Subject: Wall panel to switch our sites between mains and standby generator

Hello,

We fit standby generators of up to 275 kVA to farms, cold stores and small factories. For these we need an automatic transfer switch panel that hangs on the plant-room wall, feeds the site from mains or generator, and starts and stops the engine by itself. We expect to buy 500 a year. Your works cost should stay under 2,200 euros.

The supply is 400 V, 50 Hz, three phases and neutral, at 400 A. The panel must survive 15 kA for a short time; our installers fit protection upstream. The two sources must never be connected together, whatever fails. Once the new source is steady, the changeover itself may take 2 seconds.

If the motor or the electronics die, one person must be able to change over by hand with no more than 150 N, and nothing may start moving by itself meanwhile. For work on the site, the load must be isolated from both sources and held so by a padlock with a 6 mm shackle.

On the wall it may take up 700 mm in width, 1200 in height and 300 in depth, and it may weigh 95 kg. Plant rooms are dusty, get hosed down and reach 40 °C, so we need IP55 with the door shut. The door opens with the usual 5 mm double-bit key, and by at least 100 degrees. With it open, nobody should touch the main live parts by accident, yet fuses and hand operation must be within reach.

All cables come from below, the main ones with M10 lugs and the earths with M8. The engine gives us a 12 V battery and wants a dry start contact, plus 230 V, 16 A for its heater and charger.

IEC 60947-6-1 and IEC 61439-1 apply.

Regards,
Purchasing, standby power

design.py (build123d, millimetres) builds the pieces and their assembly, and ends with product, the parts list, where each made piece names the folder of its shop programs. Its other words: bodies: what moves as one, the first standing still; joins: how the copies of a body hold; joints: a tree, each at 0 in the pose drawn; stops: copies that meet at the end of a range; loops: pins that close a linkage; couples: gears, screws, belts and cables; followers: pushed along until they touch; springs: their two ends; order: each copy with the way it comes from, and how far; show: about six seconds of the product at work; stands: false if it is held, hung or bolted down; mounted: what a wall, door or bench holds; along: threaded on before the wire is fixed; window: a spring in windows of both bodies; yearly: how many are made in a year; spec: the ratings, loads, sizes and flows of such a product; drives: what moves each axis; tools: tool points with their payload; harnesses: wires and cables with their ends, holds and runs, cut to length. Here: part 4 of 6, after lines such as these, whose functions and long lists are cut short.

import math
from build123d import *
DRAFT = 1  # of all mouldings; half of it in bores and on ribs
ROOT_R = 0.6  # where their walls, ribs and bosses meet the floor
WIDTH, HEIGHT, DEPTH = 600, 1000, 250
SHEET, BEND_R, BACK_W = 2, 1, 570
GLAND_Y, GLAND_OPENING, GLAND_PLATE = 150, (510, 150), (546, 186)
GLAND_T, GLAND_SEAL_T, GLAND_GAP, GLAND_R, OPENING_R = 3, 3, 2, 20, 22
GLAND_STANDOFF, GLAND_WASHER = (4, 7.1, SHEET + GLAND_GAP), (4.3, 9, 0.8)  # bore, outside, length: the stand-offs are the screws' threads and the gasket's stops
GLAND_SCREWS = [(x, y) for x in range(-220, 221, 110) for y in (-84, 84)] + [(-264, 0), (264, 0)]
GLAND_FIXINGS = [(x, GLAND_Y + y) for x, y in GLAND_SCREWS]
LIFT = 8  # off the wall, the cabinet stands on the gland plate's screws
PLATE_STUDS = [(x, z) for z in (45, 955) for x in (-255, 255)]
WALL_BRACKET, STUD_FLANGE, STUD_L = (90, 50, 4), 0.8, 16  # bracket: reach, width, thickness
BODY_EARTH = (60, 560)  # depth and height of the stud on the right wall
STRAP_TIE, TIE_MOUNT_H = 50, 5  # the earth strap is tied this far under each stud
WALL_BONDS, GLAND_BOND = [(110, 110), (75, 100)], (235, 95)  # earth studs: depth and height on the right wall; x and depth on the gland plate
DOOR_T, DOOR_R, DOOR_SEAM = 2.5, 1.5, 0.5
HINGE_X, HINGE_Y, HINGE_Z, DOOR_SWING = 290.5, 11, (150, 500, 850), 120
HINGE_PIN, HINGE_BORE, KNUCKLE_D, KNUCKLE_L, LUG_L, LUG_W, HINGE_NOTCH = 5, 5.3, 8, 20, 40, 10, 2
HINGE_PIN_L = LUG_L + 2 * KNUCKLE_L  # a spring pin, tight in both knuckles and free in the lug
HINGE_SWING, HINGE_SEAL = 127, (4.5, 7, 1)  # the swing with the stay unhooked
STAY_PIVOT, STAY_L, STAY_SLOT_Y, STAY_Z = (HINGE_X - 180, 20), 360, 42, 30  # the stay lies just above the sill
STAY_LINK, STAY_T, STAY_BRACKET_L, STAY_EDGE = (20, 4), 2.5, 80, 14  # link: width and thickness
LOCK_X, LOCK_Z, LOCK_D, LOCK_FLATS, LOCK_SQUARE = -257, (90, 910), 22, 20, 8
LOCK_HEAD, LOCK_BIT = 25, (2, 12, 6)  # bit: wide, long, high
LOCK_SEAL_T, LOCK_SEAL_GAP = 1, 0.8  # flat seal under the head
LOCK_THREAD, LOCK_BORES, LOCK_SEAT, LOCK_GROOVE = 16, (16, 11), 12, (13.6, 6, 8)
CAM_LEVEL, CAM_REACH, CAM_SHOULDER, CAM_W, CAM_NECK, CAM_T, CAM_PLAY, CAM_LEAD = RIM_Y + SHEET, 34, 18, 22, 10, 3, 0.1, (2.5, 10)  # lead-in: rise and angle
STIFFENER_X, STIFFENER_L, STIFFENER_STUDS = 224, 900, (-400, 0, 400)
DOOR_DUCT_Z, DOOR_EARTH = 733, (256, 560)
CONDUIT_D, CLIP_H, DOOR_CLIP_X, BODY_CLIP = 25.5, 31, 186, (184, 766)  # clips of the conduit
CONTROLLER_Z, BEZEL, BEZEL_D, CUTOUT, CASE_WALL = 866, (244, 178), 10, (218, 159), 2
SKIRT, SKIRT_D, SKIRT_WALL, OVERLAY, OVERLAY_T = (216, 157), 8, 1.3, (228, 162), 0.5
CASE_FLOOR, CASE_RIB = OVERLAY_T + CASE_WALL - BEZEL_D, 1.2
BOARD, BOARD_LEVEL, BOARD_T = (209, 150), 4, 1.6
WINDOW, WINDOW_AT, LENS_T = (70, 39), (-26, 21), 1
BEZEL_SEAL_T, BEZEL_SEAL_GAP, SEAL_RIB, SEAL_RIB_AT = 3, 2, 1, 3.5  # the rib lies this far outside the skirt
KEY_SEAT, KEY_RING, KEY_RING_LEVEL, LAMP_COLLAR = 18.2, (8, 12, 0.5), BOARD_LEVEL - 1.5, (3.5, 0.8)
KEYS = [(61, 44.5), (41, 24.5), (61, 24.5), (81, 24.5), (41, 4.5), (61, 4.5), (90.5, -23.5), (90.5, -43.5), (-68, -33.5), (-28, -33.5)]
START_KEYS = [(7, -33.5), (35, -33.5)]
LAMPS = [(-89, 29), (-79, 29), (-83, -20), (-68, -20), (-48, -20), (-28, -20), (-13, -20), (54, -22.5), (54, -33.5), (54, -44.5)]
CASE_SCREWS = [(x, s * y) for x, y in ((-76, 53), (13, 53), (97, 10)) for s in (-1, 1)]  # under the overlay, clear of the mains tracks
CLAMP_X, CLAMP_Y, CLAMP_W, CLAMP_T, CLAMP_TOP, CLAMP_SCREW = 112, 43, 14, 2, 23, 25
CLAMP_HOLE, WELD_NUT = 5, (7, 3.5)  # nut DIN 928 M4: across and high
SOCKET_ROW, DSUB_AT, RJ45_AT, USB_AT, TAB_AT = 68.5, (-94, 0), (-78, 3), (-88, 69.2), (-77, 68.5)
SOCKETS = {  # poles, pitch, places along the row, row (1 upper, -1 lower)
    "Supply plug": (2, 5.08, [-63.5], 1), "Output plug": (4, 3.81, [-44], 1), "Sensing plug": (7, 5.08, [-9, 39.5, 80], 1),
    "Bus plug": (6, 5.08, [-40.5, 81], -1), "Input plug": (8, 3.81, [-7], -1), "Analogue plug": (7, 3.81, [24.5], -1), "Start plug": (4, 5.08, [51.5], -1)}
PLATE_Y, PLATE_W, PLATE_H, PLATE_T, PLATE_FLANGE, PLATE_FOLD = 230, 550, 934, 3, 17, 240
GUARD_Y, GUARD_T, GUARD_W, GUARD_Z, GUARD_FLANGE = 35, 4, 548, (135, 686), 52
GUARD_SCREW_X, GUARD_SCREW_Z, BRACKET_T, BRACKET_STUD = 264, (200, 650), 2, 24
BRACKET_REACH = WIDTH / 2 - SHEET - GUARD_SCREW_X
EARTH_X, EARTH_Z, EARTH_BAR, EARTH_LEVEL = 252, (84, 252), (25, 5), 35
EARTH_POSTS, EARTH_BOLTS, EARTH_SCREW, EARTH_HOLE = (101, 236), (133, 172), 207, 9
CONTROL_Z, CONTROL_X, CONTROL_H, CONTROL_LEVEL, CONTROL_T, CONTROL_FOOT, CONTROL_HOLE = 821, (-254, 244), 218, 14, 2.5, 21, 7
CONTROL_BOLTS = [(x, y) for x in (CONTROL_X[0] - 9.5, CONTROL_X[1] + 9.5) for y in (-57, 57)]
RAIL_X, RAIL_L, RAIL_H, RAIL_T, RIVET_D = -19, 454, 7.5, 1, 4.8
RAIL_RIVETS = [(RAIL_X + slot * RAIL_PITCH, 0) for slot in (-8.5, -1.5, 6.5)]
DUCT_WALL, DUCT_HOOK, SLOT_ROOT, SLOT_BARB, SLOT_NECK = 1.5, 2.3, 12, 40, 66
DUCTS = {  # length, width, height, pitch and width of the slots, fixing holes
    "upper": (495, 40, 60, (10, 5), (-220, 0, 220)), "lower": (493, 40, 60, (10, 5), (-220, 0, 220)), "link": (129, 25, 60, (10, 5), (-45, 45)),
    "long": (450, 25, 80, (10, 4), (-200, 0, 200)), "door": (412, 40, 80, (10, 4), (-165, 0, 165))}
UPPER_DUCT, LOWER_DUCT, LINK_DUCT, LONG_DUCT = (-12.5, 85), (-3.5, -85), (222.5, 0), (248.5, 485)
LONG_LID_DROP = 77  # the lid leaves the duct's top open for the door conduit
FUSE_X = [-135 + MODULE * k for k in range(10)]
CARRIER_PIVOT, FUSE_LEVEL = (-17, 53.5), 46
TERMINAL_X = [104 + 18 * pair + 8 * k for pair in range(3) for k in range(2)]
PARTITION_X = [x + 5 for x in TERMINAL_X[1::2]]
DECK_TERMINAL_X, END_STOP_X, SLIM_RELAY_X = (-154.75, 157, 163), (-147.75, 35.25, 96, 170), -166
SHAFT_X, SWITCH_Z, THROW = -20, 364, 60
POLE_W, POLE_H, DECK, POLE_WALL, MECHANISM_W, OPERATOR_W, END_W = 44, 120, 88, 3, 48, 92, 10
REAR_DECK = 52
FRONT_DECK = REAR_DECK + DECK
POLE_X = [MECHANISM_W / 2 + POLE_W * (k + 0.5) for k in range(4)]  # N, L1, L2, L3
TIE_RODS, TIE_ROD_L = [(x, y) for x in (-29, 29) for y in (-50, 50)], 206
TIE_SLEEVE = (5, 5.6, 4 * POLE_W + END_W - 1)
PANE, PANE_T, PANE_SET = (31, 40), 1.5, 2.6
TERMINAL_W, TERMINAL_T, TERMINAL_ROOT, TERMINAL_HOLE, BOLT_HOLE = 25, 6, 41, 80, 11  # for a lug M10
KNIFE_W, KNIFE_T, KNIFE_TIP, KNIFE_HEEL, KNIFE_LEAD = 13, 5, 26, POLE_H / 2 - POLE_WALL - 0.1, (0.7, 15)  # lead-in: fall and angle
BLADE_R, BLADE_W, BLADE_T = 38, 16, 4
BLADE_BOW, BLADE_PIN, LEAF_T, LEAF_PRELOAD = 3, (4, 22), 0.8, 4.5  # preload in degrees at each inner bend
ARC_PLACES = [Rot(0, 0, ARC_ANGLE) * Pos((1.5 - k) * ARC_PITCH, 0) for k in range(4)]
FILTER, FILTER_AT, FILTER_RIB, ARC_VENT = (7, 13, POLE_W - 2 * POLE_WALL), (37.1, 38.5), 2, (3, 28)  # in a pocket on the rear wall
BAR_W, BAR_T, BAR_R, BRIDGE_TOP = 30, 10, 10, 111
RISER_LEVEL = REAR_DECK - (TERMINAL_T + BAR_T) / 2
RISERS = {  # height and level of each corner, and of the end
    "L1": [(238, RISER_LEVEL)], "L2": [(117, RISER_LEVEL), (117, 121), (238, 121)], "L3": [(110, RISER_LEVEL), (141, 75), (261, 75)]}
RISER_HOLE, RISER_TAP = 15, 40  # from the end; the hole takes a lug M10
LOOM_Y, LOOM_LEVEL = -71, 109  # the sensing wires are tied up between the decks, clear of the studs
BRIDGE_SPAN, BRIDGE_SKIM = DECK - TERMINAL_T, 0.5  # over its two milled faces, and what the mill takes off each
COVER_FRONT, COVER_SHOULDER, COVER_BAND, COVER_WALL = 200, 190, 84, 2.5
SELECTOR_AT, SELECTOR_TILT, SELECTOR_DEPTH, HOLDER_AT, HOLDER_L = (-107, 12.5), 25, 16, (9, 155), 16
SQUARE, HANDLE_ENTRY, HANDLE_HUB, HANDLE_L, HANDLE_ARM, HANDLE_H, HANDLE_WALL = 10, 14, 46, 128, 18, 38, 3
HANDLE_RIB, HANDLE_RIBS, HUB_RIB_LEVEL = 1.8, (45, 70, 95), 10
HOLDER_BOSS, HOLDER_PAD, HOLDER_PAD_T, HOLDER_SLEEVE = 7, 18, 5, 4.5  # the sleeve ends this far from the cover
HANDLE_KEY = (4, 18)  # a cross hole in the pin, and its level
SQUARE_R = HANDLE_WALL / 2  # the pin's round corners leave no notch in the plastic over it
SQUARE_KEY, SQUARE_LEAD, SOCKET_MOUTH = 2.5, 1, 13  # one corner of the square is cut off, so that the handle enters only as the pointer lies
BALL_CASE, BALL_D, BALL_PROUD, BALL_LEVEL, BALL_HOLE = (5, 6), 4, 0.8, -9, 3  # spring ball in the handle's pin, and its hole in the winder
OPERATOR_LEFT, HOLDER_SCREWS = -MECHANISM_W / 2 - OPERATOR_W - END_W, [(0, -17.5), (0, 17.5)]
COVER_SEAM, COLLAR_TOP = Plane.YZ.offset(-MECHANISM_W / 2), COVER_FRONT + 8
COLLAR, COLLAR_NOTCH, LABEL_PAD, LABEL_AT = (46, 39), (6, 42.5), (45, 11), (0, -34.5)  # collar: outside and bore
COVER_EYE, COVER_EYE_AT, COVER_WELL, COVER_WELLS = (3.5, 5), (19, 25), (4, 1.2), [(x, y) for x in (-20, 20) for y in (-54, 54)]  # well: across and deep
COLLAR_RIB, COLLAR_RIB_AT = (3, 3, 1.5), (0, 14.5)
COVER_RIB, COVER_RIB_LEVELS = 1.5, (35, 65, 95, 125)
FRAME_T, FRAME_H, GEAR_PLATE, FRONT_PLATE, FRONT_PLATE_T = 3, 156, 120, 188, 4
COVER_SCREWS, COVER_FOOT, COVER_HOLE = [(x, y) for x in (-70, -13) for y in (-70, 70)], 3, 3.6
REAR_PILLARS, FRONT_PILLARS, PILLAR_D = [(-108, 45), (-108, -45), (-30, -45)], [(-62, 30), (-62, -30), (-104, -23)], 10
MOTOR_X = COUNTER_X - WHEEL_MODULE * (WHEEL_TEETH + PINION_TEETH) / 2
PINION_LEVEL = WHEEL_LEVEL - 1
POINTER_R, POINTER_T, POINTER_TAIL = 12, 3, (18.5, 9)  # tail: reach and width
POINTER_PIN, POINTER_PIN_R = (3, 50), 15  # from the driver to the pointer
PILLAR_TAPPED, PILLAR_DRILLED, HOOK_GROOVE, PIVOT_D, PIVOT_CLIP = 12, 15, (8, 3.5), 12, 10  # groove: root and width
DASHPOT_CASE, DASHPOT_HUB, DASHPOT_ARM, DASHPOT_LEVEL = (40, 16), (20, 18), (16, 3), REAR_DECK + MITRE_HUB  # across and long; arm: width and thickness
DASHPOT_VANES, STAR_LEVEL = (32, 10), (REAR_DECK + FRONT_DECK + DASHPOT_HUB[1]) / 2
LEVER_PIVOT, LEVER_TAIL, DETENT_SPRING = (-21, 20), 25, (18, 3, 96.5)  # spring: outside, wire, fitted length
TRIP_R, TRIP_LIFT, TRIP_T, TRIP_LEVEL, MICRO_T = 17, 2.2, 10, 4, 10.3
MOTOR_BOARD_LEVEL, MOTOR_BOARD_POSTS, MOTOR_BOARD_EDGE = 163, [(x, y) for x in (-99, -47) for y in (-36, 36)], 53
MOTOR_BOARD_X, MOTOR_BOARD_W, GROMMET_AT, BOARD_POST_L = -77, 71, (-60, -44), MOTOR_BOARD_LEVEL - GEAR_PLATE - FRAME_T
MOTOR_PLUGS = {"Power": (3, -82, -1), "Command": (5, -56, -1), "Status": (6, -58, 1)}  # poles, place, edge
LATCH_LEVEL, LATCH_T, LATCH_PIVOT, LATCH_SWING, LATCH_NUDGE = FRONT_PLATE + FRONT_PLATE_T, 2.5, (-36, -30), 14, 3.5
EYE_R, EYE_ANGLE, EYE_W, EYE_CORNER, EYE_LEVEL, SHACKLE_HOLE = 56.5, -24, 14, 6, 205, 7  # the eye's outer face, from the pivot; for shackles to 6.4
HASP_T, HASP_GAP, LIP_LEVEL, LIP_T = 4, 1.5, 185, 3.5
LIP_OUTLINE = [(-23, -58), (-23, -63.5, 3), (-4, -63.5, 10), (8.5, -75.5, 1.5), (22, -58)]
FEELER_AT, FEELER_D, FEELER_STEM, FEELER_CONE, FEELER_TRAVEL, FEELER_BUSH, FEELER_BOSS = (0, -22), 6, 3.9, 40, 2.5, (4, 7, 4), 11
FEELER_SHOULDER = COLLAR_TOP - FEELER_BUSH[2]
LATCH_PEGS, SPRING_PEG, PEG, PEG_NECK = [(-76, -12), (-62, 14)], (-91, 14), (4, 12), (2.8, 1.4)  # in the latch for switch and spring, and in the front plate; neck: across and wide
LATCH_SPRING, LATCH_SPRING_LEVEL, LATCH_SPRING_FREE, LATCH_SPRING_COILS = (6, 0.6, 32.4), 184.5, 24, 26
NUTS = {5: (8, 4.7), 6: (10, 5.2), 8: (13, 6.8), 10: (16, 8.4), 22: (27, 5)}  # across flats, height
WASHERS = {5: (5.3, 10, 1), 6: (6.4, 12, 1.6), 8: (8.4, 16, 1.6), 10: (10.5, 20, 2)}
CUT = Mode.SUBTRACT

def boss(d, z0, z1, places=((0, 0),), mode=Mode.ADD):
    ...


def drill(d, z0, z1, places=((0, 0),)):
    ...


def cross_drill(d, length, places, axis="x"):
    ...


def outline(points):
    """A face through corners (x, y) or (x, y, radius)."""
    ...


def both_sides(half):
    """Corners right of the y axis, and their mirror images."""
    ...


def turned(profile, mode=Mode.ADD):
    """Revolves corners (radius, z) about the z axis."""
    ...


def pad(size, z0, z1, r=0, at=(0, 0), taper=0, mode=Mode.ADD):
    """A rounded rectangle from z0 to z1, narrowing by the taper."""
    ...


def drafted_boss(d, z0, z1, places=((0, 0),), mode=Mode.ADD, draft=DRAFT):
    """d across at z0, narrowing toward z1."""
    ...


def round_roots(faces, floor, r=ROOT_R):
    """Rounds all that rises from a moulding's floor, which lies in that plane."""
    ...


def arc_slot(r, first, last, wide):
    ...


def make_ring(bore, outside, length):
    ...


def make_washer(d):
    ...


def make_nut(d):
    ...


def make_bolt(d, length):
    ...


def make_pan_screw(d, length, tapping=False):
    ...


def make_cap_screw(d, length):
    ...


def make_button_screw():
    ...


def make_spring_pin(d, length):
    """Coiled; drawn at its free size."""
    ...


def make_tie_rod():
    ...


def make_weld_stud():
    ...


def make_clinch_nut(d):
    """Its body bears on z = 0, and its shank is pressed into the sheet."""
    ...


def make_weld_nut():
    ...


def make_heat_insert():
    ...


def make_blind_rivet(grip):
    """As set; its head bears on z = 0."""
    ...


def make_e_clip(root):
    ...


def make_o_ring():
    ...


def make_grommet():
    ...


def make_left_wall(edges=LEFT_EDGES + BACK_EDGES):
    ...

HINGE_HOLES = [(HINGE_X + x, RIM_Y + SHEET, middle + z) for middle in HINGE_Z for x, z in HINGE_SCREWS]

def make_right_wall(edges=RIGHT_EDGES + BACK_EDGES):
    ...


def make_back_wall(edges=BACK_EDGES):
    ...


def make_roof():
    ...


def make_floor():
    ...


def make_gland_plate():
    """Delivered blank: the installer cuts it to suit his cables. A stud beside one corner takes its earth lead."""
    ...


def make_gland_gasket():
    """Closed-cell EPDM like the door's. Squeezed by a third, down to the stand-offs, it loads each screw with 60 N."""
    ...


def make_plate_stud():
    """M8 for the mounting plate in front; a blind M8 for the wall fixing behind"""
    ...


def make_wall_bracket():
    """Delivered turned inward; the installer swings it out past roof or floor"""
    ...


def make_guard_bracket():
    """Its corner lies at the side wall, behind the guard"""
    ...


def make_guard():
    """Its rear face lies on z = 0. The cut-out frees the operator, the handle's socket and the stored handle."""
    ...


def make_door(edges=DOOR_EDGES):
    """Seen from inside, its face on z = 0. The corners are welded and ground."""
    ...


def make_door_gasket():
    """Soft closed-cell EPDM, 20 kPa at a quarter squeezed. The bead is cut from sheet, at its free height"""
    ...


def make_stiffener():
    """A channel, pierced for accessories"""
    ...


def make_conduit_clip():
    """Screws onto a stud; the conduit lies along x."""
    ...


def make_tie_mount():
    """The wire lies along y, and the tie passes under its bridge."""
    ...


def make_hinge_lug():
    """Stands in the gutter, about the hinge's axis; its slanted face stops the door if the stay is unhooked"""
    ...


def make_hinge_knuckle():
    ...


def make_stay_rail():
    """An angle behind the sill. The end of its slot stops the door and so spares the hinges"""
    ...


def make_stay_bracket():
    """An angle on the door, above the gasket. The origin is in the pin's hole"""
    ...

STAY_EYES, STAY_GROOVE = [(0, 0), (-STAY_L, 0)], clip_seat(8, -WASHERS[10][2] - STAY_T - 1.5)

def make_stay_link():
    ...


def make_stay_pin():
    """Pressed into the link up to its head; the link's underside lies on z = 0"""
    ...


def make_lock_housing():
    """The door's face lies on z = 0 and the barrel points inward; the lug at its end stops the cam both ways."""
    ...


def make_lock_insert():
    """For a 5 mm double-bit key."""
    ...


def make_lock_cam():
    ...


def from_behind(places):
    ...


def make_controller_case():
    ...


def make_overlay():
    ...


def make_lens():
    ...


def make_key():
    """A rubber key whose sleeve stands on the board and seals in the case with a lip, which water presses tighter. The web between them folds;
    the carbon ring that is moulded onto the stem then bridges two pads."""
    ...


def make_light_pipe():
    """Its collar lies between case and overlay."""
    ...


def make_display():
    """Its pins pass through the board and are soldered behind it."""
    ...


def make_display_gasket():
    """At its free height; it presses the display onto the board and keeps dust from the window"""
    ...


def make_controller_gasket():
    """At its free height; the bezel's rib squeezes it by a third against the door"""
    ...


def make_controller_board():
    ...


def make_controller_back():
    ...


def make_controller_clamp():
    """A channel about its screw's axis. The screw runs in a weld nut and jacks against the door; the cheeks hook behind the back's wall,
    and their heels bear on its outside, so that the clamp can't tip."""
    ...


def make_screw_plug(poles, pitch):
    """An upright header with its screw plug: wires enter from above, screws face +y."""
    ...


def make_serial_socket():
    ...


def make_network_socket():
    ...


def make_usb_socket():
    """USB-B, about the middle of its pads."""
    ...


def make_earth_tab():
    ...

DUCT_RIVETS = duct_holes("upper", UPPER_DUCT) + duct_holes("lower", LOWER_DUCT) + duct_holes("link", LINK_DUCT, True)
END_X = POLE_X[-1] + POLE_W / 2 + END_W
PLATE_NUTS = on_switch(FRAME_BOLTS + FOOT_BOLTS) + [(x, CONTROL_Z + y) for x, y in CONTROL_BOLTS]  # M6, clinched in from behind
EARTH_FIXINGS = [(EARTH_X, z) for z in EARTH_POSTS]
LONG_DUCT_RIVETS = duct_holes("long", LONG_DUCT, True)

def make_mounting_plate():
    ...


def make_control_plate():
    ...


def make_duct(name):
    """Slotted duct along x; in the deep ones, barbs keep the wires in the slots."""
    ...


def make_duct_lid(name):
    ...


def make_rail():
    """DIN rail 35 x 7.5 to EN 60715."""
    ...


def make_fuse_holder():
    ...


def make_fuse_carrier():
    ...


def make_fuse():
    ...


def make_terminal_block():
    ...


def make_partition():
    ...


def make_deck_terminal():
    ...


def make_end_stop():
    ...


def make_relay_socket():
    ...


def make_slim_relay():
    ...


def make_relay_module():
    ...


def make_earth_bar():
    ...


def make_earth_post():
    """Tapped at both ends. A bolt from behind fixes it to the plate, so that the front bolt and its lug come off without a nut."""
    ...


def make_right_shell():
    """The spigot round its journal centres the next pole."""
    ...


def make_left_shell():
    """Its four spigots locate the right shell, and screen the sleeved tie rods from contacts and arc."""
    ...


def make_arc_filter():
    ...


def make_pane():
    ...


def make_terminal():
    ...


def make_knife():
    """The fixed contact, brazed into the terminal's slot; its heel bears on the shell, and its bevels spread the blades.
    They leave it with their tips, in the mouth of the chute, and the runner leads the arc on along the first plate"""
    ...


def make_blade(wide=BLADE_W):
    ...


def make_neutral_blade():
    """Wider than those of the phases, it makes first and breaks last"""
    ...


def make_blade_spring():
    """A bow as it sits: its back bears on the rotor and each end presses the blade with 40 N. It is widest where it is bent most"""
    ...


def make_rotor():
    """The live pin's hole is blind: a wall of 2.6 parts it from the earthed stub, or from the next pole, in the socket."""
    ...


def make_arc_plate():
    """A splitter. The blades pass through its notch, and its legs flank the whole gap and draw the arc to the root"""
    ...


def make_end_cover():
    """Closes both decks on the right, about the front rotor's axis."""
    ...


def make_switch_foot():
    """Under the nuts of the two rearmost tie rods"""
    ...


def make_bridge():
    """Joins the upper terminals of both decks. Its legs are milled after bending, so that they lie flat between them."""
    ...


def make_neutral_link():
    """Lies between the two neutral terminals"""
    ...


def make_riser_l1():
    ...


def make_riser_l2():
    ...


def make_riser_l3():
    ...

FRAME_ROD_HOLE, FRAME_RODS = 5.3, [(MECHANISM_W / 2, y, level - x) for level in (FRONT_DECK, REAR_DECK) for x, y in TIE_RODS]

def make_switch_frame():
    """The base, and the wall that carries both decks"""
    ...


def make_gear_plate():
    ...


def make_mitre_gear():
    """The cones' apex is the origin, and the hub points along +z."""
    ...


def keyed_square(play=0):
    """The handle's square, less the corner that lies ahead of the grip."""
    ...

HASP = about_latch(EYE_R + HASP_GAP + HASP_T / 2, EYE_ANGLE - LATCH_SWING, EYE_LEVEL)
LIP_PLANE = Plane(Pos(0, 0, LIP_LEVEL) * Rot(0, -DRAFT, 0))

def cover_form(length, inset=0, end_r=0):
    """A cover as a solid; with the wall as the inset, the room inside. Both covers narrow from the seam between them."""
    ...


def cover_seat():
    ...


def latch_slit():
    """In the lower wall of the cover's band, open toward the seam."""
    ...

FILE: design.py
def mechanism_moulding():
    """Goes on from the front, over the pointer at O. The handle's hub rests on the collar; the lip below carries the hasp for the padlock."""
    foot, root, sleeve, room = FRAME_T + COVER_FOOT + 0.1, COVER_FRONT - 0.9, cover_form(MECHANISM_W), cover_form(MECHANISM_W, COVER_WALL)
    with BuildPart() as hasp:
        pad((HASP_T, EYE_W), LIP_LEVEL + 1 - EYE_LEVEL, EYE_W / 2, taper=DRAFT)
        fillet(hasp.edges().filter_by(Axis.X).group_by(Axis.Z)[-1], EYE_CORNER)
    with BuildPart() as cover:
        add(sleeve)
        extrude(COVER_SEAM * outline(both_sides([(FRAME_H / 2 - 1, 0), (FRAME_H / 2 - 1, foot)])), 19, taper=DRAFT / 2)
        extrude(LIP_PLANE * outline(LIP_OUTLINE), LIP_T, taper=2 * DRAFT)
        add(HASP * hasp.part)
        add(room, mode=CUT)
        cover_seat()
        add(latch_slit(), mode=CUT)
        drafted_boss(COLLAR[0], root, COLLAR_TOP)
        drafted_boss(COLLAR[1], COLLAR_TOP, root, mode=CUT)
        for size in (COLLAR_NOTCH, COLLAR_NOTCH[::-1]):
            pad(size, COLLAR_TOP, COVER_FRONT + 2, taper=DRAFT, mode=CUT)
        pad(COLLAR_RIB[:2], root, root + COLLAR_RIB[2], at=COLLAR_RIB_AT, taper=DRAFT)
        drafted_boss(FEELER_BOSS, root, COLLAR_TOP, [FEELER_AT])
        drafted_boss(FEELER_D + 0.3, FEELER_SHOULDER, LATCH_LEVEL, [FEELER_AT], CUT, DRAFT / 2)
        drill(FEELER_BUSH[1], FEELER_SHOULDER, COLLAR_TOP, [FEELER_AT])
        pad(LABEL_PAD, root, COVER_FRONT + 0.6, 1, LABEL_AT, DRAFT)
        pad(COVER_EYE, COVER_FRONT, COVER_FRONT - 2 * COVER_WALL, 0.5, COVER_EYE_AT, DRAFT, CUT)
        drafted_boss(COVER_WELL[0], COVER_SHOULDER, COVER_SHOULDER - COVER_WELL[1], COVER_WELLS, CUT)
        with BuildSketch(Plane.XY.offset(LATCH_LEVEL)):
            Circle(POINTER_R + 0.5)
            add(arc_slot(POINTER_PIN_R, 180 - THROW, 180 + THROW, 2 * (POINTER_TAIL[0] + 0.4 - POINTER_PIN_R)))
        extrude(amount=COVER_FRONT - LATCH_LEVEL, mode=CUT)
    return cover.part


def make_mechanism_cover():
    moulding = mechanism_moulding()
    with BuildPart() as cover:
        add(moulding)
        cross_drill(SHACKLE_HOLE, HASP_T, [HASP])
    return cover.part


def make_selector():
    """Snaps into the cover; its bezel bears on z = 0."""
    with BuildPart() as selector:
        pad((11, 29), 0, 1.2, 1)
        pad((9, 26), -SELECTOR_DEPTH, 0)
        for s in (-1, 1):
            extrude(Plane.YZ * outline([(s * 13, -7), (s * 13.6, -COVER_WALL - 0.15), (s * 13, -COVER_WALL - 0.15)]), 3, both=True)
        pad((6.2, 15), -10, 1.2, mode=CUT)
        cross_drill(2.1, 8.4, [(0, 0, -3)])
    return selector.part


def make_selector_paddle():
    with BuildPart() as paddle:
        with BuildSketch(Plane.YZ):
            Circle(6)
            add(outline(both_sides([(3, 0), (2, 21, 1.5)])))
        extrude(amount=3, both=True)
        Cylinder(1, 8, rotation=(0, 90, 0))
    return paddle.part


def make_handle_holder():
    """A cup, open toward the cover, with a square sleeve that ribs tie to two screw bosses."""
    r, floor, y = HANDLE_HUB / 2 - 0.5, HOLDER_L - COVER_WALL, HOLDER_SCREWS[1][1]
    with BuildSketch() as pockets:
        Circle(r - COVER_WALL)
        RectangleRounded(SQUARE + 4.2, SQUARE + 4.2, 2, mode=CUT)
        Rectangle(COVER_RIB, 2 * y, mode=CUT)
        for s in (-1, 1):
            SlotCenterPoint((0, s * r), (0, s * y), HOLDER_BOSS, mode=CUT)
        fillet(pockets.vertices().filter_by(lambda v: abs(v.X) < COVER_RIB or abs(v.Y) > y + 1), COVER_RIB)
    with BuildPart() as room:
        extrude(pockets.sketch.faces().sort_by(Axis.X)[0], floor)
        draft(room.faces().filter_by(Plane.XY, reverse=True), Plane.XY, DRAFT)
        round_roots(room.faces(), Plane.XY.offset(floor), 1)
        mirror(about=Plane.YZ)
    with BuildPart() as holder:
        turned([(0, 0), (r, 0), (r - 0.5, HOLDER_L, 2), (0, HOLDER_L)])
        add(room.part, mode=CUT)
        pad((HOLDER_PAD + 2, HOLDER_PAD + 2), 0, HOLDER_SLEEVE, taper=DRAFT, mode=CUT)
        pad((SQUARE + 0.3, SQUARE + 0.3), HOLDER_L, 0, taper=DRAFT / 2, mode=CUT)
        pad((BALL_D - 0.4, 2 * BALL_PROUD + 0.4), HOLDER_L, 0, at=(0, SQUARE / 2), taper=DRAFT / 2, mode=CUT)  # for the pin's ball
        drafted_boss(2.9, 0, floor, HOLDER_SCREWS, CUT, DRAFT / 2)
    return holder.part


def make_holder_pad():
    """Clamped under the holder's sleeve, it grips the tip of the stored handle's pin"""
    with BuildPart() as rubber:
        pad((HOLDER_PAD, HOLDER_PAD), 0, HOLDER_PAD_T, 3)
        pad((SQUARE - 0.3, SQUARE - 0.3), 0, HOLDER_PAD_T, 1, mode=CUT)
    return rubber.part


def handle_arm(inset=0):
    with BuildPart() as arm:
        plan = outline(both_sides([(16 - inset, 0), (12 - inset, 45, 60), (10 - inset, HANDLE_L - inset, 9 - inset)]))
        extrude(Pos(0, 0, HANDLE_ARM) * Rot(0, 0, -90) * plan, HANDLE_H - HANDLE_ARM - inset, taper=3)
        fillet(arm.edges().group_by(Axis.Z)[-1].filter_by(lambda e: e.center().X > 5), 5 - inset)
    return arm.part


def make_handle():
    """Its hub stands on z = 0 and the grip points along +x. It is moulded over the pin, hollow and ribbed from behind."""
    r, floor, arm, hollow, pin = HANDLE_HUB / 2, HANDLE_H - HANDLE_WALL, handle_arm(), handle_arm(HANDLE_WALL), make_handle_pin()
    with BuildPart() as grip_room:
        add(hollow)
        drafted_boss(HANDLE_HUB + 0.7, HANDLE_H, HANDLE_ARM, mode=CUT, draft=DRAFT / 2)
        fillet(grip_room.edges(Select.NEW).filter_by_position(Axis.Z, HANDLE_ARM + 1, HANDLE_H), ROOT_R)
        for x in HANDLE_RIBS:
            pad((HANDLE_RIB, HANDLE_HUB), HANDLE_H, HANDLE_ARM - 1, at=(x, 0), taper=DRAFT / 2, mode=CUT)
            fillet(grip_room.edges(Select.NEW).filter_by_position(Axis.Z, HANDLE_ARM + 1, HANDLE_H), ROOT_R)
    with BuildPart() as hub_room:
        turned([(0, 0), (r - 2.8, 0), (r - 3.2, floor, 3), (0, floor)])
        pad((SQUARE + 2 * HANDLE_WALL, SQUARE + 2 * HANDLE_WALL), floor, 0, HANDLE_WALL, taper=DRAFT / 2, mode=CUT)
        fillet(hub_room.faces().sort_by(Axis.Z)[-1].inner_wires()[0].edges(), 2 * ROOT_R)
        for size in ((HANDLE_RIB, HANDLE_HUB), (HANDLE_HUB, HANDLE_RIB)):
            pad(size, HANDLE_H, HUB_RIB_LEVEL, taper=DRAFT / 2, mode=CUT)
            fillet(hub_room.edges(Select.NEW).filter_by_position(Axis.Z, HUB_RIB_LEVEL + 1, HANDLE_H), ROOT_R)
    with BuildPart() as handle:
        turned([(0, 0), (r - 0.6, 0), (r, HANDLE_ARM), (r - 0.4, HANDLE_H, 7), (0, HANDLE_H)])
        add(arm)
        add([grip_room.part, hub_room.part, pin], mode=CUT)
    return handle.part


def make_handle_pin():
    (d, deep), w = BALL_CASE, SQUARE / 2
    with BuildPart() as pin:
        extrude(keyed_square(), -HANDLE_ENTRY)
        pad((SQUARE, SQUARE), -HANDLE_ENTRY, 0, SQUARE_R, mode=Mode.INTERSECT)
        chamfer(pin.edges().group_by(Axis.Z)[0], SQUARE_LEAD)
        pad((SQUARE, SQUARE), 0, HANDLE_H - HANDLE_WALL, SQUARE_R)
        cross_drill(HANDLE_KEY[0], SQUARE, [(0, 0, HANDLE_KEY[1])])
        revolve(Pos(0, w, BALL_LEVEL) * outline([(0, 0), (d / 2, 0), (d / 2, -deep), (0, -deep - 0.3 * d)]), Axis((0, 0, BALL_LEVEL), (0, 1, 0)), mode=CUT)
    return pin.part


def make_spring_ball():
    """Its mouth lies on z = 0."""
    d, deep = BALL_CASE
    with BuildPart() as plunger:
        boss(d + 0.025, -deep, 0)
        with Locations((0, 0, BALL_PROUD - BALL_D / 2)):
            Sphere(BALL_D / 2)
    return plunger.part


# ---------------------------------------------------------------- places

FRONT, REAR, RIGHT, LEFT, UP, DOWN = [0, -1, 0], [0, 1, 0], [1, 0, 0], [-1, 0, 0], [0, 0, 1], [0, 0, -1]
TO_FRONT, TO_REAR, TO_RIGHT, TO_LEFT, OVER = Rot(90, 0, 0), Location(Plane((0, 0, 0), (-1, 0, 0), (0, 1, 0))), Rot(0, 90, 0), Rot(0, -90, 0), Rot(0, 180, 0)
CABINET = Pos(0, 0, LIFT)
GLAND = CABINET * Pos(0, GLAND_Y, -GLAND_GAP - GLAND_T)
PLATE = CABINET * Pos(0, PLATE_Y, 0) * TO_FRONT
CONTROL = PLATE * Pos(0, CONTROL_Z, CONTROL_LEVEL)
RAIL = CONTROL * Pos(0, 0, RAIL_H)
SWITCH = PLATE * Pos(SHAFT_X, SWITCH_Z)
SELECTOR = SWITCH * Pos(*SELECTOR_AT, COVER_FRONT + (SELECTOR_AT[0] + MECHANISM_W / 2) * math.tan(math.radians(DRAFT))) * Rot(0, -DRAFT, 0)
HOLDER = SWITCH * Pos(OPERATOR_LEFT, *HOLDER_AT) * TO_LEFT * Rot(0, 0, 180)
BRACKETS = [CABINET * Pos(s * (WIDTH / 2 - SHEET), GUARD_Y + GUARD_T, z) * Rot(0, 90 - 90 * s, 0) for s in (-1, 1) for z in GUARD_SCREW_Z]
BODY_STUDS = [b * Pos(0, BRACKET_STUD) * TO_LEFT for b in BRACKETS] + [CABINET * Pos(WIDTH / 2 - SHEET, *at) * TO_LEFT for at in (BODY_EARTH, BODY_CLIP)]


def on_door(x, z, y=0):
    return CABINET * Pos(x, y, z) * TO_REAR


def on_deck(x, level):
    return SWITCH * Pos(x, 0, level) * TO_RIGHT


def on_rail(places):
    return [RAIL * Pos(x, 0) for x in places]


def spot(place, x=0, y=0, z=0):
    """A point of a place, in the product's frame."""
    return [round(v, 3) for v in (place * Pos(x, y, z)).position]


CONTROLLER = on_door(0, CONTROLLER_Z)
BOARD_TOP = CONTROLLER * Pos(0, 0, BOARD_LEVEL + BOARD_T)
CLAMPS = [CONTROLLER * Rot(0, 0, turn) * Pos(CLAMP_X, s * CLAMP_Y) for turn in (0, 180) for s in (-1, 1)]
LOCKS = [on_door(LOCK_X, z) for z in LOCK_Z]
HINGES = [CABINET * Pos(HINGE_X, HINGE_Y, z) for z in HINGE_Z]
HINGE_SEATS = [CABINET * Pos(hole) * TO_REAR for hole in HINGE_HOLES]
STAY = CABINET * Pos(*STAY_PIVOT, STAY_Z + STAY_T + WASHERS[10][2]) * Rot(0, 0, math.degrees(math.asin((STAY_PIVOT[1] - STAY_SLOT_Y) / STAY_L)))
DOOR_STUDS = ([on_door(s * STIFFENER_X, HEIGHT / 2 + z, DOOR_T) for s in (-1, 1) for z in STIFFENER_STUDS]
              + [on_door(x, DOOR_DUCT_Z, DOOR_T) for x in DUCTS["door"][4]] + [on_door(*DOOR_EARTH, DOOR_T), on_door(DOOR_CLIP_X, DOOR_DUCT_Z, DOOR_T)])
STRAP_STUDS, STRAP_LEVEL = [BODY_STUDS[4], DOOR_STUDS[9]], STUD_FLANGE + NUTS[6][1]  # the earth strap's rings lie between two nuts
TIE_MOUNTS = [CABINET * Pos(WIDTH / 2 - SHEET, BODY_EARTH[0], BODY_EARTH[1] - STRAP_TIE) * Rot(0, 0, 90) * TO_REAR, on_door(DOOR_EARTH[0], DOOR_EARTH[1] - STRAP_TIE, DOOR_T)]
DOOR_SEATS = [stud * Pos(0, 0, grip) for stud, grip in zip(DOOR_STUDS, 6 * [DOOR_T] + 3 * [DUCT_WALL] + [STRAP_LEVEL])]
BODY_SEATS = [stud * Pos(0, 0, grip) for stud, grip in zip(BODY_STUDS, 4 * [BRACKET_T] + [STRAP_LEVEL])]
WALL_BRACKETS = [CABINET * Pos(x, DEPTH, z) * TO_REAR * Rot(0, 0, 180 * (z > HEIGHT / 2)) for x, z in PLATE_STUDS]
BOND_STUDS = [CABINET * Pos(WIDTH / 2 - SHEET, *at) * TO_LEFT for at in WALL_BONDS] + [CABINET * Pos(*GLAND_BOND, -GLAND_GAP)]
POLES = [on_deck(x, level) for level in (FRONT_DECK, REAR_DECK) for x in POLE_X]  # mains in front, generator behind
ROTORS = [pole * Rot(0, 0, THROW) for pole in POLES]
BLADES = [[rotor, rotor * OVER] for rotor in ROTORS]
LOOM_MOUNTS = [SWITCH * Pos(x, -POLE_H / 2, LOOM_LEVEL) * Rot(0, 0, -DRAFT) * Pos(-POLE_W / 4, 0) * TO_FRONT * Rot(0, 0, 90) for x in POLE_X[1::2]]
CONTACTS = [pole * Rot(0, 0, turn) for pole in POLES for turn in (0, 180)]
TIE_ENDS = [on_deck(END_X, level) * Pos(x, y) for level in (FRONT_DECK, REAR_DECK) for x, y in TIE_RODS]
TIE_SEATS = TIE_ENDS[:6] + [end * Pos(0, 0, FRAME_T) for end in TIE_ENDS[6:]]
DETENT_ANCHOR = SWITCH * Pos(*REAR_PILLARS[0], STAR_LEVEL) * TO_RIGHT * Pos(0, 0, -(HOOK_GROOVE[0] + DETENT_SPRING[1]) / 2) * Rot(0, 0, 90)
LATCH_ANCHOR = SWITCH * Pos(*SPRING_PEG, LATCH_SPRING_LEVEL) * TO_RIGHT * Pos(0, 0, -(PEG_NECK[0] + LATCH_SPRING[1]) / 2) * Rot(0, 0, 90)
DASHPOT = SWITCH * Pos(0, 0, DASHPOT_LEVEL)
CLUTCH = SWITCH * Pos(MOTOR_X, 0, PINION_LEVEL)
PLUNGERS = [SWITCH * Pos(0, -TRIP_R - TRIP_LIFT * (k == 1), FRAME_T + k * MICRO_T) for k in range(3)]  # II, O, I
PLUG_PLACES = {name: [BOARD_TOP * Pos(x, row * SOCKET_ROW) * Rot(0, 0, 90 - 90 * row) for x in xs] for name, (_, _, xs, row) in SOCKETS.items()}
EDGE_PLACES = {name: SWITCH * Pos(x, s * MOTOR_BOARD_EDGE, MOTOR_BOARD_LEVEL + BOARD_T) * Rot(0, 0, 90 - 90 * s) for name, (_, x, s) in MOTOR_PLUGS.items()}

# Bolted copper joints: the place of the rear face, and the thickness that is clamped
SHORT_JOINTS = ([(SWITCH * Pos(x, -TERMINAL_HOLE, level - TERMINAL_T / 2), TERMINAL_T) for level in (FRONT_DECK, REAR_DECK) for x in POLE_X]
                + [(SWITCH * Pos(x, path[-1][0] - RISER_HOLE, path[-1][1] - BAR_T / 2), BAR_T) for x, path in zip(POLE_X[1:], RISERS.values())]
                + [(SWITCH * Pos(x, TERMINAL_HOLE, FRONT_DECK - TERMINAL_T / 2 - BAR_T + BRIDGE_SKIM), TERMINAL_T + BAR_T - BRIDGE_SKIM) for x in POLE_X[1:]])
RISER_JOINTS = [(SWITCH * Pos(x, TERMINAL_HOLE, RISER_LEVEL - BAR_T / 2), TERMINAL_T + 2 * BAR_T - BRIDGE_SKIM) for x in POLE_X[1:]]
NEUTRAL_JOINT = (SWITCH * Pos(POLE_X[0], TERMINAL_HOLE, REAR_DECK - TERMINAL_T / 2), DECK + TERMINAL_T)
COPPER_JOINTS = SHORT_JOINTS + RISER_JOINTS + [NEUTRAL_JOINT]
TAPS = [SWITCH * Pos(x, path[-1][0] - RISER_TAP, path[-1][1] + BAR_T / 2) for x, path in zip(POLE_X[1:], RISERS.values())]


def at_each(places, piece, lift=0):
    return [place * Pos(0, 0, lift) * piece for place in places]


def pattern(place, points, level, piece, turn=Location()):
    return [place * Pos(x, y, level) * turn * piece for x, y in points]


if __name__ == "__main__":
    washer5, washer6, washer8, nut6, nut8, weld_stud = make_washer(5), make_washer(6), make_washer(8), make_nut(6), make_nut(8), make_weld_stud()
    key, fuse, mitre, screw3, screw5, nut5 = make_key(), make_fuse(), make_mitre_gear(), make_pan_screw(3, 6), make_pan_screw(5, 8), make_nut(5)
    earth, button_screw, bolt8 = PLATE * Pos(EARTH_X, 0, EARTH_LEVEL), make_button_screw(), make_bolt(8, 25)
    assembly = Compound(children=[
        CABINET * make_back_wall(),  # Back wall-1
        CABINET * make_left_wall(),  # Left wall-1
        CABINET * make_right_wall(),  # Right wall-1
        CABINET * Pos(0, 0, HEIGHT) * OVER * make_roof(),  # Roof-1
        CABINET * make_floor(),  # Floor-1
        *at_each([CABINET * Pos(x, DEPTH - SHEET, z) * TO_FRONT for x, z in PLATE_STUDS], make_plate_stud()),  # Plate stud
        *at_each(HINGES, make_hinge_lug()),  # Hinge lug
        *at_each(HINGE_SEATS, make_ring(*HINGE_SEAL)),  # Hinge washer
        *at_each(HINGE_SEATS, make_cap_screw(4, 10), HINGE_SEAL[2]),  # Hinge screw
        CABINET * Pos(0, 0, STAY_Z) * make_stay_rail(),  # Stay rail-1
        *at_each(BODY_STUDS, weld_stud),  # Body stud
        *at_each(BRACKETS, make_guard_bracket()),  # Guard bracket
        *at_each([b * Pos(-BRACKET_REACH, BRACKET_T) * TO_REAR for b in BRACKETS], make_clinch_nut(5)),  # Bracket clinch nut
        *at_each(BODY_SEATS, washer6),  # Body washer
        *at_each(BODY_SEATS, nut6, WASHERS[6][2]),  # Body nut
        *at_each(WALL_BRACKETS, make_wall_bracket()),  # Wall bracket
        *at_each(WALL_BRACKETS, washer8, WALL_BRACKET[2]),  # Wall washer
        *at_each(WALL_BRACKETS, make_bolt(8, 14), WALL_BRACKET[2] + WASHERS[8][2]),  # Wall bolt
        GLAND * make_gland_plate(),  # Gland plate-1
        GLAND * Pos(0, 0, GLAND_T) * make_gland_gasket(),  # Gland gasket-1
        *pattern(CABINET, GLAND_FIXINGS, SHEET, make_ring(*GLAND_STANDOFF), OVER),  # Gland stand-off
        *pattern(GLAND, GLAND_SCREWS, 0, make_ring(*GLAND_WASHER), OVER),  # Gland washer
        *pattern(GLAND, GLAND_SCREWS, -GLAND_WASHER[2], button_screw, OVER),  # Gland screw
        *at_each(BOND_STUDS, weld_stud),  # Bond stud
        *at_each(BOND_STUDS, nut6, STUD_FLANGE),  # Bond nut
        *at_each(BOND_STUDS, washer6, STRAP_LEVEL),  # Bond washer
        *at_each(BOND_STUDS, nut6, STRAP_LEVEL + WASHERS[6][2]),  # Bond nut
        CABINET * Pos(0, GUARD_Y + GUARD_T) * TO_FRONT * make_guard(),  # Guard-1
        *pattern(CABINET * TO_FRONT, [(s * GUARD_SCREW_X, z) for s in (-1, 1) for z in GUARD_SCREW_Z], -GUARD_Y, screw5),  # Guard screw

        on_door(0, HEIGHT / 2) * make_door(),  # Door-1
        on_door(0, HEIGHT / 2, DOOR_T) * make_door_gasket(),  # Door gasket-1
        *at_each([h * Pos(0, 0, z) for z in (LUG_L / 2, -LUG_L / 2 - 0.5 - KNUCKLE_L) for h in HINGES], make_hinge_knuckle()),  # Hinge knuckle
        *at_each(HINGES, make_spring_pin(HINGE_PIN, HINGE_PIN_L), -HINGE_PIN_L / 2),  # Hinge pin
        CABINET * Pos(*STAY_PIVOT, STAY_Z) * make_stay_bracket(),  # Stay bracket-1
        STAY * make_stay_link(),  # Stay link-1
        *pattern(STAY, STAY_EYES, 0, make_stay_pin()),  # Stay pin
        *pattern(STAY, STAY_EYES, -WASHERS[10][2], make_washer(10)),  # Stay washer
        *pattern(STAY, STAY_EYES, STAY_GROOVE[1], make_e_clip(STAY_GROOVE[0]), Rot(0, 0, -90 - STAY.orientation.Z)),  # Stay clip
        *at_each(DOOR_STUDS, weld_stud),  # Door stud
        *at_each([on_door(s * STIFFENER_X, HEIGHT / 2, DOOR_T) for s in (-1, 1)], make_stiffener()),  # Stiffener
        on_door(0, DOOR_DUCT_Z, DOOR_T) * make_duct("door"),  # Door duct-1
        on_door(0, DOOR_DUCT_Z, DOOR_T) * make_duct_lid("door"),  # Door duct lid-1
        *at_each(DOOR_SEATS, washer6),  # Door washer
        *at_each(DOOR_SEATS, nut6, WASHERS[6][2]),  # Door nut
        *at_each([BODY_STUDS[-1] * Pos(0, 0, STUD_FLANGE), DOOR_STUDS[-1] * Pos(0, 0, DUCT_WALL)], make_conduit_clip()),  # Conduit clip
        *at_each(STRAP_STUDS, nut6, STUD_FLANGE),  # Strap nut
        *at_each(TIE_MOUNTS, make_tie_mount()),  # Tie mount
        *at_each(LOCKS, make_lock_housing()),  # Lock housing

        *at_each(LOCKS, make_ring(LOCK_D, LOCK_HEAD, LOCK_SEAL_T), -(LOCK_SEAL_T + LOCK_SEAL_GAP) / 2),  # Lock seal
        *at_each(LOCKS, make_nut(LOCK_D), DOOR_T),  # Lock nut
        *at_each(LOCKS, make_lock_insert()),  # Lock insert
        *at_each(LOCKS, make_o_ring(), 7),  # Lock O-ring
        *at_each(LOCKS, make_ring(11.2, 15.6, 0.5), LOCK_SEAT - 0.5),  # Lock wave washer
        *at_each(LOCKS, make_lock_cam(), CAM_LEVEL),  # Lock cam
        *at_each(LOCKS, make_ring(5.3, 15, 1.2), CAM_LEVEL + CAM_T),  # Cam washer
        *at_each(LOCKS, make_bolt(5, 10), CAM_LEVEL + CAM_T + 1.2),  # Cam screw

        CONTROLLER * make_controller_case(),  # Controller case-1
        CONTROLLER * Pos(0, 0, -BEZEL_D) * make_overlay(),  # Overlay-1
        *pattern(CONTROLLER, from_behind([WINDOW_AT]), OVERLAY_T - BEZEL_D, make_lens()),  # Lens
        CONTROLLER * Pos(0, 0, BOARD_LEVEL) * make_display(),  # Display-1
        *pattern(CONTROLLER, from_behind([WINDOW_AT]), CASE_FLOOR, make_display_gasket()),  # Display gasket
        *pattern(CONTROLLER, from_behind(KEYS), 0, key),  # Key
        *pattern(CONTROLLER, from_behind(START_KEYS), 0, key),  # Start key
        *pattern(CONTROLLER, from_behind(KEYS + START_KEYS), KEY_RING_LEVEL, make_ring(*KEY_RING)),  # Key ring
        *pattern(CONTROLLER, from_behind(LAMPS), -BEZEL_D, make_light_pipe()),  # Light pipe
        CONTROLLER * Pos(0, 0, -BEZEL_SEAL_GAP) * make_controller_gasket(),  # Controller gasket-1
        CONTROLLER * Pos(0, 0, BOARD_LEVEL) * make_controller_board(),  # Controller board-1
        CONTROLLER * make_controller_back(),  # Controller back-1
        *pattern(BOARD_TOP, CASE_SCREWS, 0, make_heat_insert(), OVER),  # Case insert
        *pattern(CONTROLLER, CASE_SCREWS, BOARD_LEVEL - CASE_WALL, make_pan_screw(3, 10), OVER),  # Case screw
        *at_each(CLAMPS, make_controller_clamp()),  # Controller clamp
        *at_each(CLAMPS, make_weld_nut(), CLAMP_TOP - CLAMP_T - WELD_NUT[1]),  # Clamp nut
        *at_each(CLAMPS, make_pan_screw(4, CLAMP_SCREW), DOOR_T + CLAMP_SCREW),  # Clamp screw
        *at_each(PLUG_PLACES["Supply plug"], make_screw_plug(2, 5.08)),  # Supply plug
        *at_each(PLUG_PLACES["Output plug"], make_screw_plug(4, 3.81)),  # Output plug
        *at_each(PLUG_PLACES["Sensing plug"], make_screw_plug(7, 5.08)),  # Sensing plug
        *at_each(PLUG_PLACES["Bus plug"], make_screw_plug(6, 5.08)),  # Bus plug
        *at_each(PLUG_PLACES["Input plug"], make_screw_plug(8, 3.81)),  # Input plug
        *at_each(PLUG_PLACES["Analogue plug"], make_screw_plug(7, 3.81)),  # Analogue plug
        *at_each(PLUG_PLACES["Start plug"], make_screw_plug(4, 5.08)),  # Start plug
        BOARD_TOP * Pos(*DSUB_AT) * make_serial_socket(),  # Serial socket-1
        BOARD_TOP * Pos(*RJ45_AT) * make_network_socket(),  # Network socket-1
        BOARD_TOP * Pos(*USB_AT) * make_usb_socket(),  # USB socket-1
        BOARD_TOP * Pos(*TAB_AT) * make_earth_tab(),  # Earth tab-1

        PLATE * make_mounting_plate(),  # Mounting plate-1
        *pattern(PLATE, PLATE_NUTS, -PLATE_T, make_clinch_nut(6), OVER),  # Plate clinch nut
        *pattern(PLATE, PLATE_STUDS, 0, washer8),  # Plate washer
        *pattern(PLATE, PLATE_STUDS, WASHERS[8][2], nut8),  # Plate nut
        earth * Pos(0, EARTH_Z[0]) * make_earth_bar(),  # Earth bar-1
        *pattern(earth, [(0, z) for z in EARTH_POSTS], -EARTH_LEVEL, make_earth_post()),  # Earth post
        *pattern(earth, [(0, z) for z in EARTH_POSTS + EARTH_BOLTS], EARTH_BAR[1], washer8),  # Earth washer
        *pattern(earth, [(0, z) for z in EARTH_POSTS], EARTH_BAR[1] + WASHERS[8][2], bolt8),  # Earth post bolt
        *pattern(PLATE, EARTH_FIXINGS, -PLATE_T, washer8, OVER),  # Earth post washer
        *pattern(PLATE, EARTH_FIXINGS, -PLATE_T - WASHERS[8][2], make_bolt(8, 16), OVER),  # Earth post screw
        *pattern(earth, [(0, z) for z in EARTH_BOLTS], 0, bolt8, OVER),  # Earth bolt
        *pattern(earth, [(0, z) for z in EARTH_BOLTS], EARTH_BAR[1] + WASHERS[8][2], nut8),  # Earth nut
        earth * Pos(0, EARTH_SCREW, EARTH_BAR[1]) * screw5,  # Earth screw-1
        PLATE * Pos(*LONG_DUCT) * Rot(0, 0, 90) * make_duct("long"),  # Long duct-1
        PLATE * Pos(*LONG_DUCT) * Pos(0, -LONG_LID_DROP) * Rot(0, 0, 90) * make_duct_lid("long"),  # Long duct lid-1

        PLATE * Pos(0, CONTROL_Z) * make_control_plate(),  # Control plate-1
        *pattern(CONTROL, CONTROL_BOLTS, CONTROL_T - CONTROL_LEVEL, washer6),  # Control washer
        *pattern(CONTROL, CONTROL_BOLTS, CONTROL_T + WASHERS[6][2] - CONTROL_LEVEL, make_bolt(6, 12)),  # Control bolt
        CONTROL * Pos(*UPPER_DUCT) * make_duct("upper"),  # Upper duct-1
        CONTROL * Pos(*UPPER_DUCT) * make_duct_lid("upper"),  # Upper duct lid-1
        CONTROL * Pos(*LOWER_DUCT) * make_duct("lower"),  # Lower duct-1
        CONTROL * Pos(*LOWER_DUCT) * make_duct_lid("lower"),  # Lower duct lid-1
        CONTROL * Pos(*LINK_DUCT) * Rot(0, 0, 90) * make_duct("link"),  # Link duct-1
        CONTROL * Pos(*LINK_DUCT) * Rot(0, 0, 90) * make_duct_lid("link"),  # Link duct lid-1
        *pattern(CONTROL, DUCT_RIVETS, DUCT_WALL, make_blind_rivet(DUCT_WALL + CONTROL_T)),  # Duct rivet
        *pattern(PLATE, LONG_DUCT_RIVETS, DUCT_WALL, make_blind_rivet(DUCT_WALL + PLATE_T)),  # Long duct rivet
        CONTROL * Pos(RAIL_X, 0) * make_rail(),  # Rail-1
        *pattern(CONTROL, RAIL_RIVETS, RAIL_T, make_blind_rivet(RAIL_T + CONTROL_T)),  # Rail rivet
        *at_each(on_rail(FUSE_X), make_fuse_holder()),  # Fuse holder
        *at_each(on_rail(FUSE_X), make_fuse_carrier()),  # Fuse carrier
        *pattern(RAIL, [(x, 0) for x in FUSE_X[:7]], FUSE_LEVEL, fuse, TO_FRONT),  # Fuse
        RAIL * Pos(FUSE_X[7], 0, FUSE_LEVEL) * TO_FRONT * fuse,  # Auxiliary fuse-1
        RAIL * Pos(FUSE_X[8], 0, FUSE_LEVEL) * TO_FRONT * fuse,  # Neutral cartridge-1
        RAIL * Pos(FUSE_X[9], 0, FUSE_LEVEL) * TO_FRONT * fuse,  # Motor fuse-1
        *at_each(on_rail(TERMINAL_X), make_terminal_block()),  # Terminal block
        *at_each(on_rail(PARTITION_X), make_partition()),  # Partition
        *at_each(on_rail(DECK_TERMINAL_X), make_deck_terminal()),  # Deck terminal
        *at_each(on_rail(END_STOP_X), make_end_stop()),  # End stop
        RAIL * Pos(SLIM_RELAY_X, 0) * make_relay_socket(),  # Relay socket-1
        RAIL * Pos(SLIM_RELAY_X, 0, 24) * make_slim_relay(),  # Start relay-1
        RAIL * Pos(SLIM_RELAY_X, 0, 24) * make_relay_module(),  # Relay module-1

        *at_each(POLES, make_left_shell()),  # Left shell
        *at_each(POLES, make_right_shell()),  # Right shell
        *at_each([pole * Pos(PANE_SET - DECK / 2, 0) * TO_RIGHT for pole in POLES], make_pane()),  # Pane
        *at_each([c * TO_RIGHT for c in CONTACTS], make_terminal()),  # Terminal
        *at_each(CONTACTS, make_knife()),  # Fixed contact
        *at_each([c * place * TO_RIGHT for c in CONTACTS for place in ARC_PLACES], make_arc_plate()),  # Arc plate
        *at_each([pole * Pos(FILTER_AT) for pole in POLES], make_arc_filter()),  # Arc filter
        *at_each(ROTORS, make_rotor()),  # Rotor
        *at_each(sum(BLADES[1:4] + BLADES[5:], []), make_blade(), KNIFE_T / 2),  # Moving contact
        *at_each(BLADES[0] + BLADES[4], make_neutral_blade(), KNIFE_T / 2),  # Neutral contact
        *at_each(sum(BLADES, []), make_blade_spring(), KNIFE_T / 2 + BLADE_T),  # Contact spring
        *at_each(ROTORS, make_spring_pin(*BLADE_PIN), -BLADE_PIN[1] / 2),  # Contact pin
        on_deck(END_X - END_W, FRONT_DECK) * make_end_cover(),  # End cover-1
        SWITCH * Pos(END_X, 0) * make_switch_foot(),  # Switch foot-1
        *at_each(TIE_ENDS, make_tie_rod(), 10),  # Tie rod
        *at_each(TIE_ENDS, make_ring(*TIE_SLEEVE), -TIE_SLEEVE[2] - 0.5),  # Tie sleeve
        *at_each(TIE_SEATS, washer5),  # Tie washer
        *at_each(TIE_SEATS, nut5, WASHERS[5][2]),  # Tie nut
        *at_each([SWITCH * Pos(hole) * TO_LEFT for hole in FRAME_RODS], nut5, FRAME_T),  # Frame nut
        *pattern(SWITCH, [(x, TERMINAL_HOLE) for x in POLE_X[1:]], REAR_DECK + DECK / 2, make_bridge()),  # Bridge
        SWITCH * Pos(POLE_X[0], TERMINAL_HOLE, REAR_DECK + TERMINAL_T / 2) * make_neutral_link(),  # Neutral link-1
        SWITCH * Pos(POLE_X[1], 0) * make_riser_l1(),  # Riser L1-1
        SWITCH * Pos(POLE_X[2], 0) * make_riser_l2(),  # Riser L2-1
        SWITCH * Pos(POLE_X[3], 0) * make_riser_l3(),  # Riser L3-1
        *at_each([p * OVER for p, _ in SHORT_JOINTS], make_bolt(10, 30), 2),  # Terminal bolt
        *at_each([p * OVER for p, _ in RISER_JOINTS], make_bolt(10, 45), 2),  # Riser bolt
        *at_each([NEUTRAL_JOINT[0] * OVER], make_bolt(10, 120), 2),  # Neutral bolt
        *at_each([p * OVER for p, _ in COPPER_JOINTS], make_washer(10)),  # Terminal washer
        *at_each([p * Pos(0, 0, grip) for p, grip in COPPER_JOINTS], make_ring(10.25, 20, 1.6)),  # Conical washer
        *at_each([p * Pos(0, 0, grip) for p, grip in COPPER_JOINTS], make_nut(10), 1.6),  # Terminal nut
        *at_each(TAPS, screw5),  # Tap screw
        *at_each(LOOM_MOUNTS, make_tie_mount()),  # Loom mount

        SWITCH * make_switch_frame(),  # Switch frame-1
        SWITCH * Pos(0, 0, GEAR_PLATE) * make_gear_plate(),  # Gear plate-1
        SWITCH * Pos(*GROMMET_AT, GEAR_PLATE) * make_grommet(),  # Grommet-1
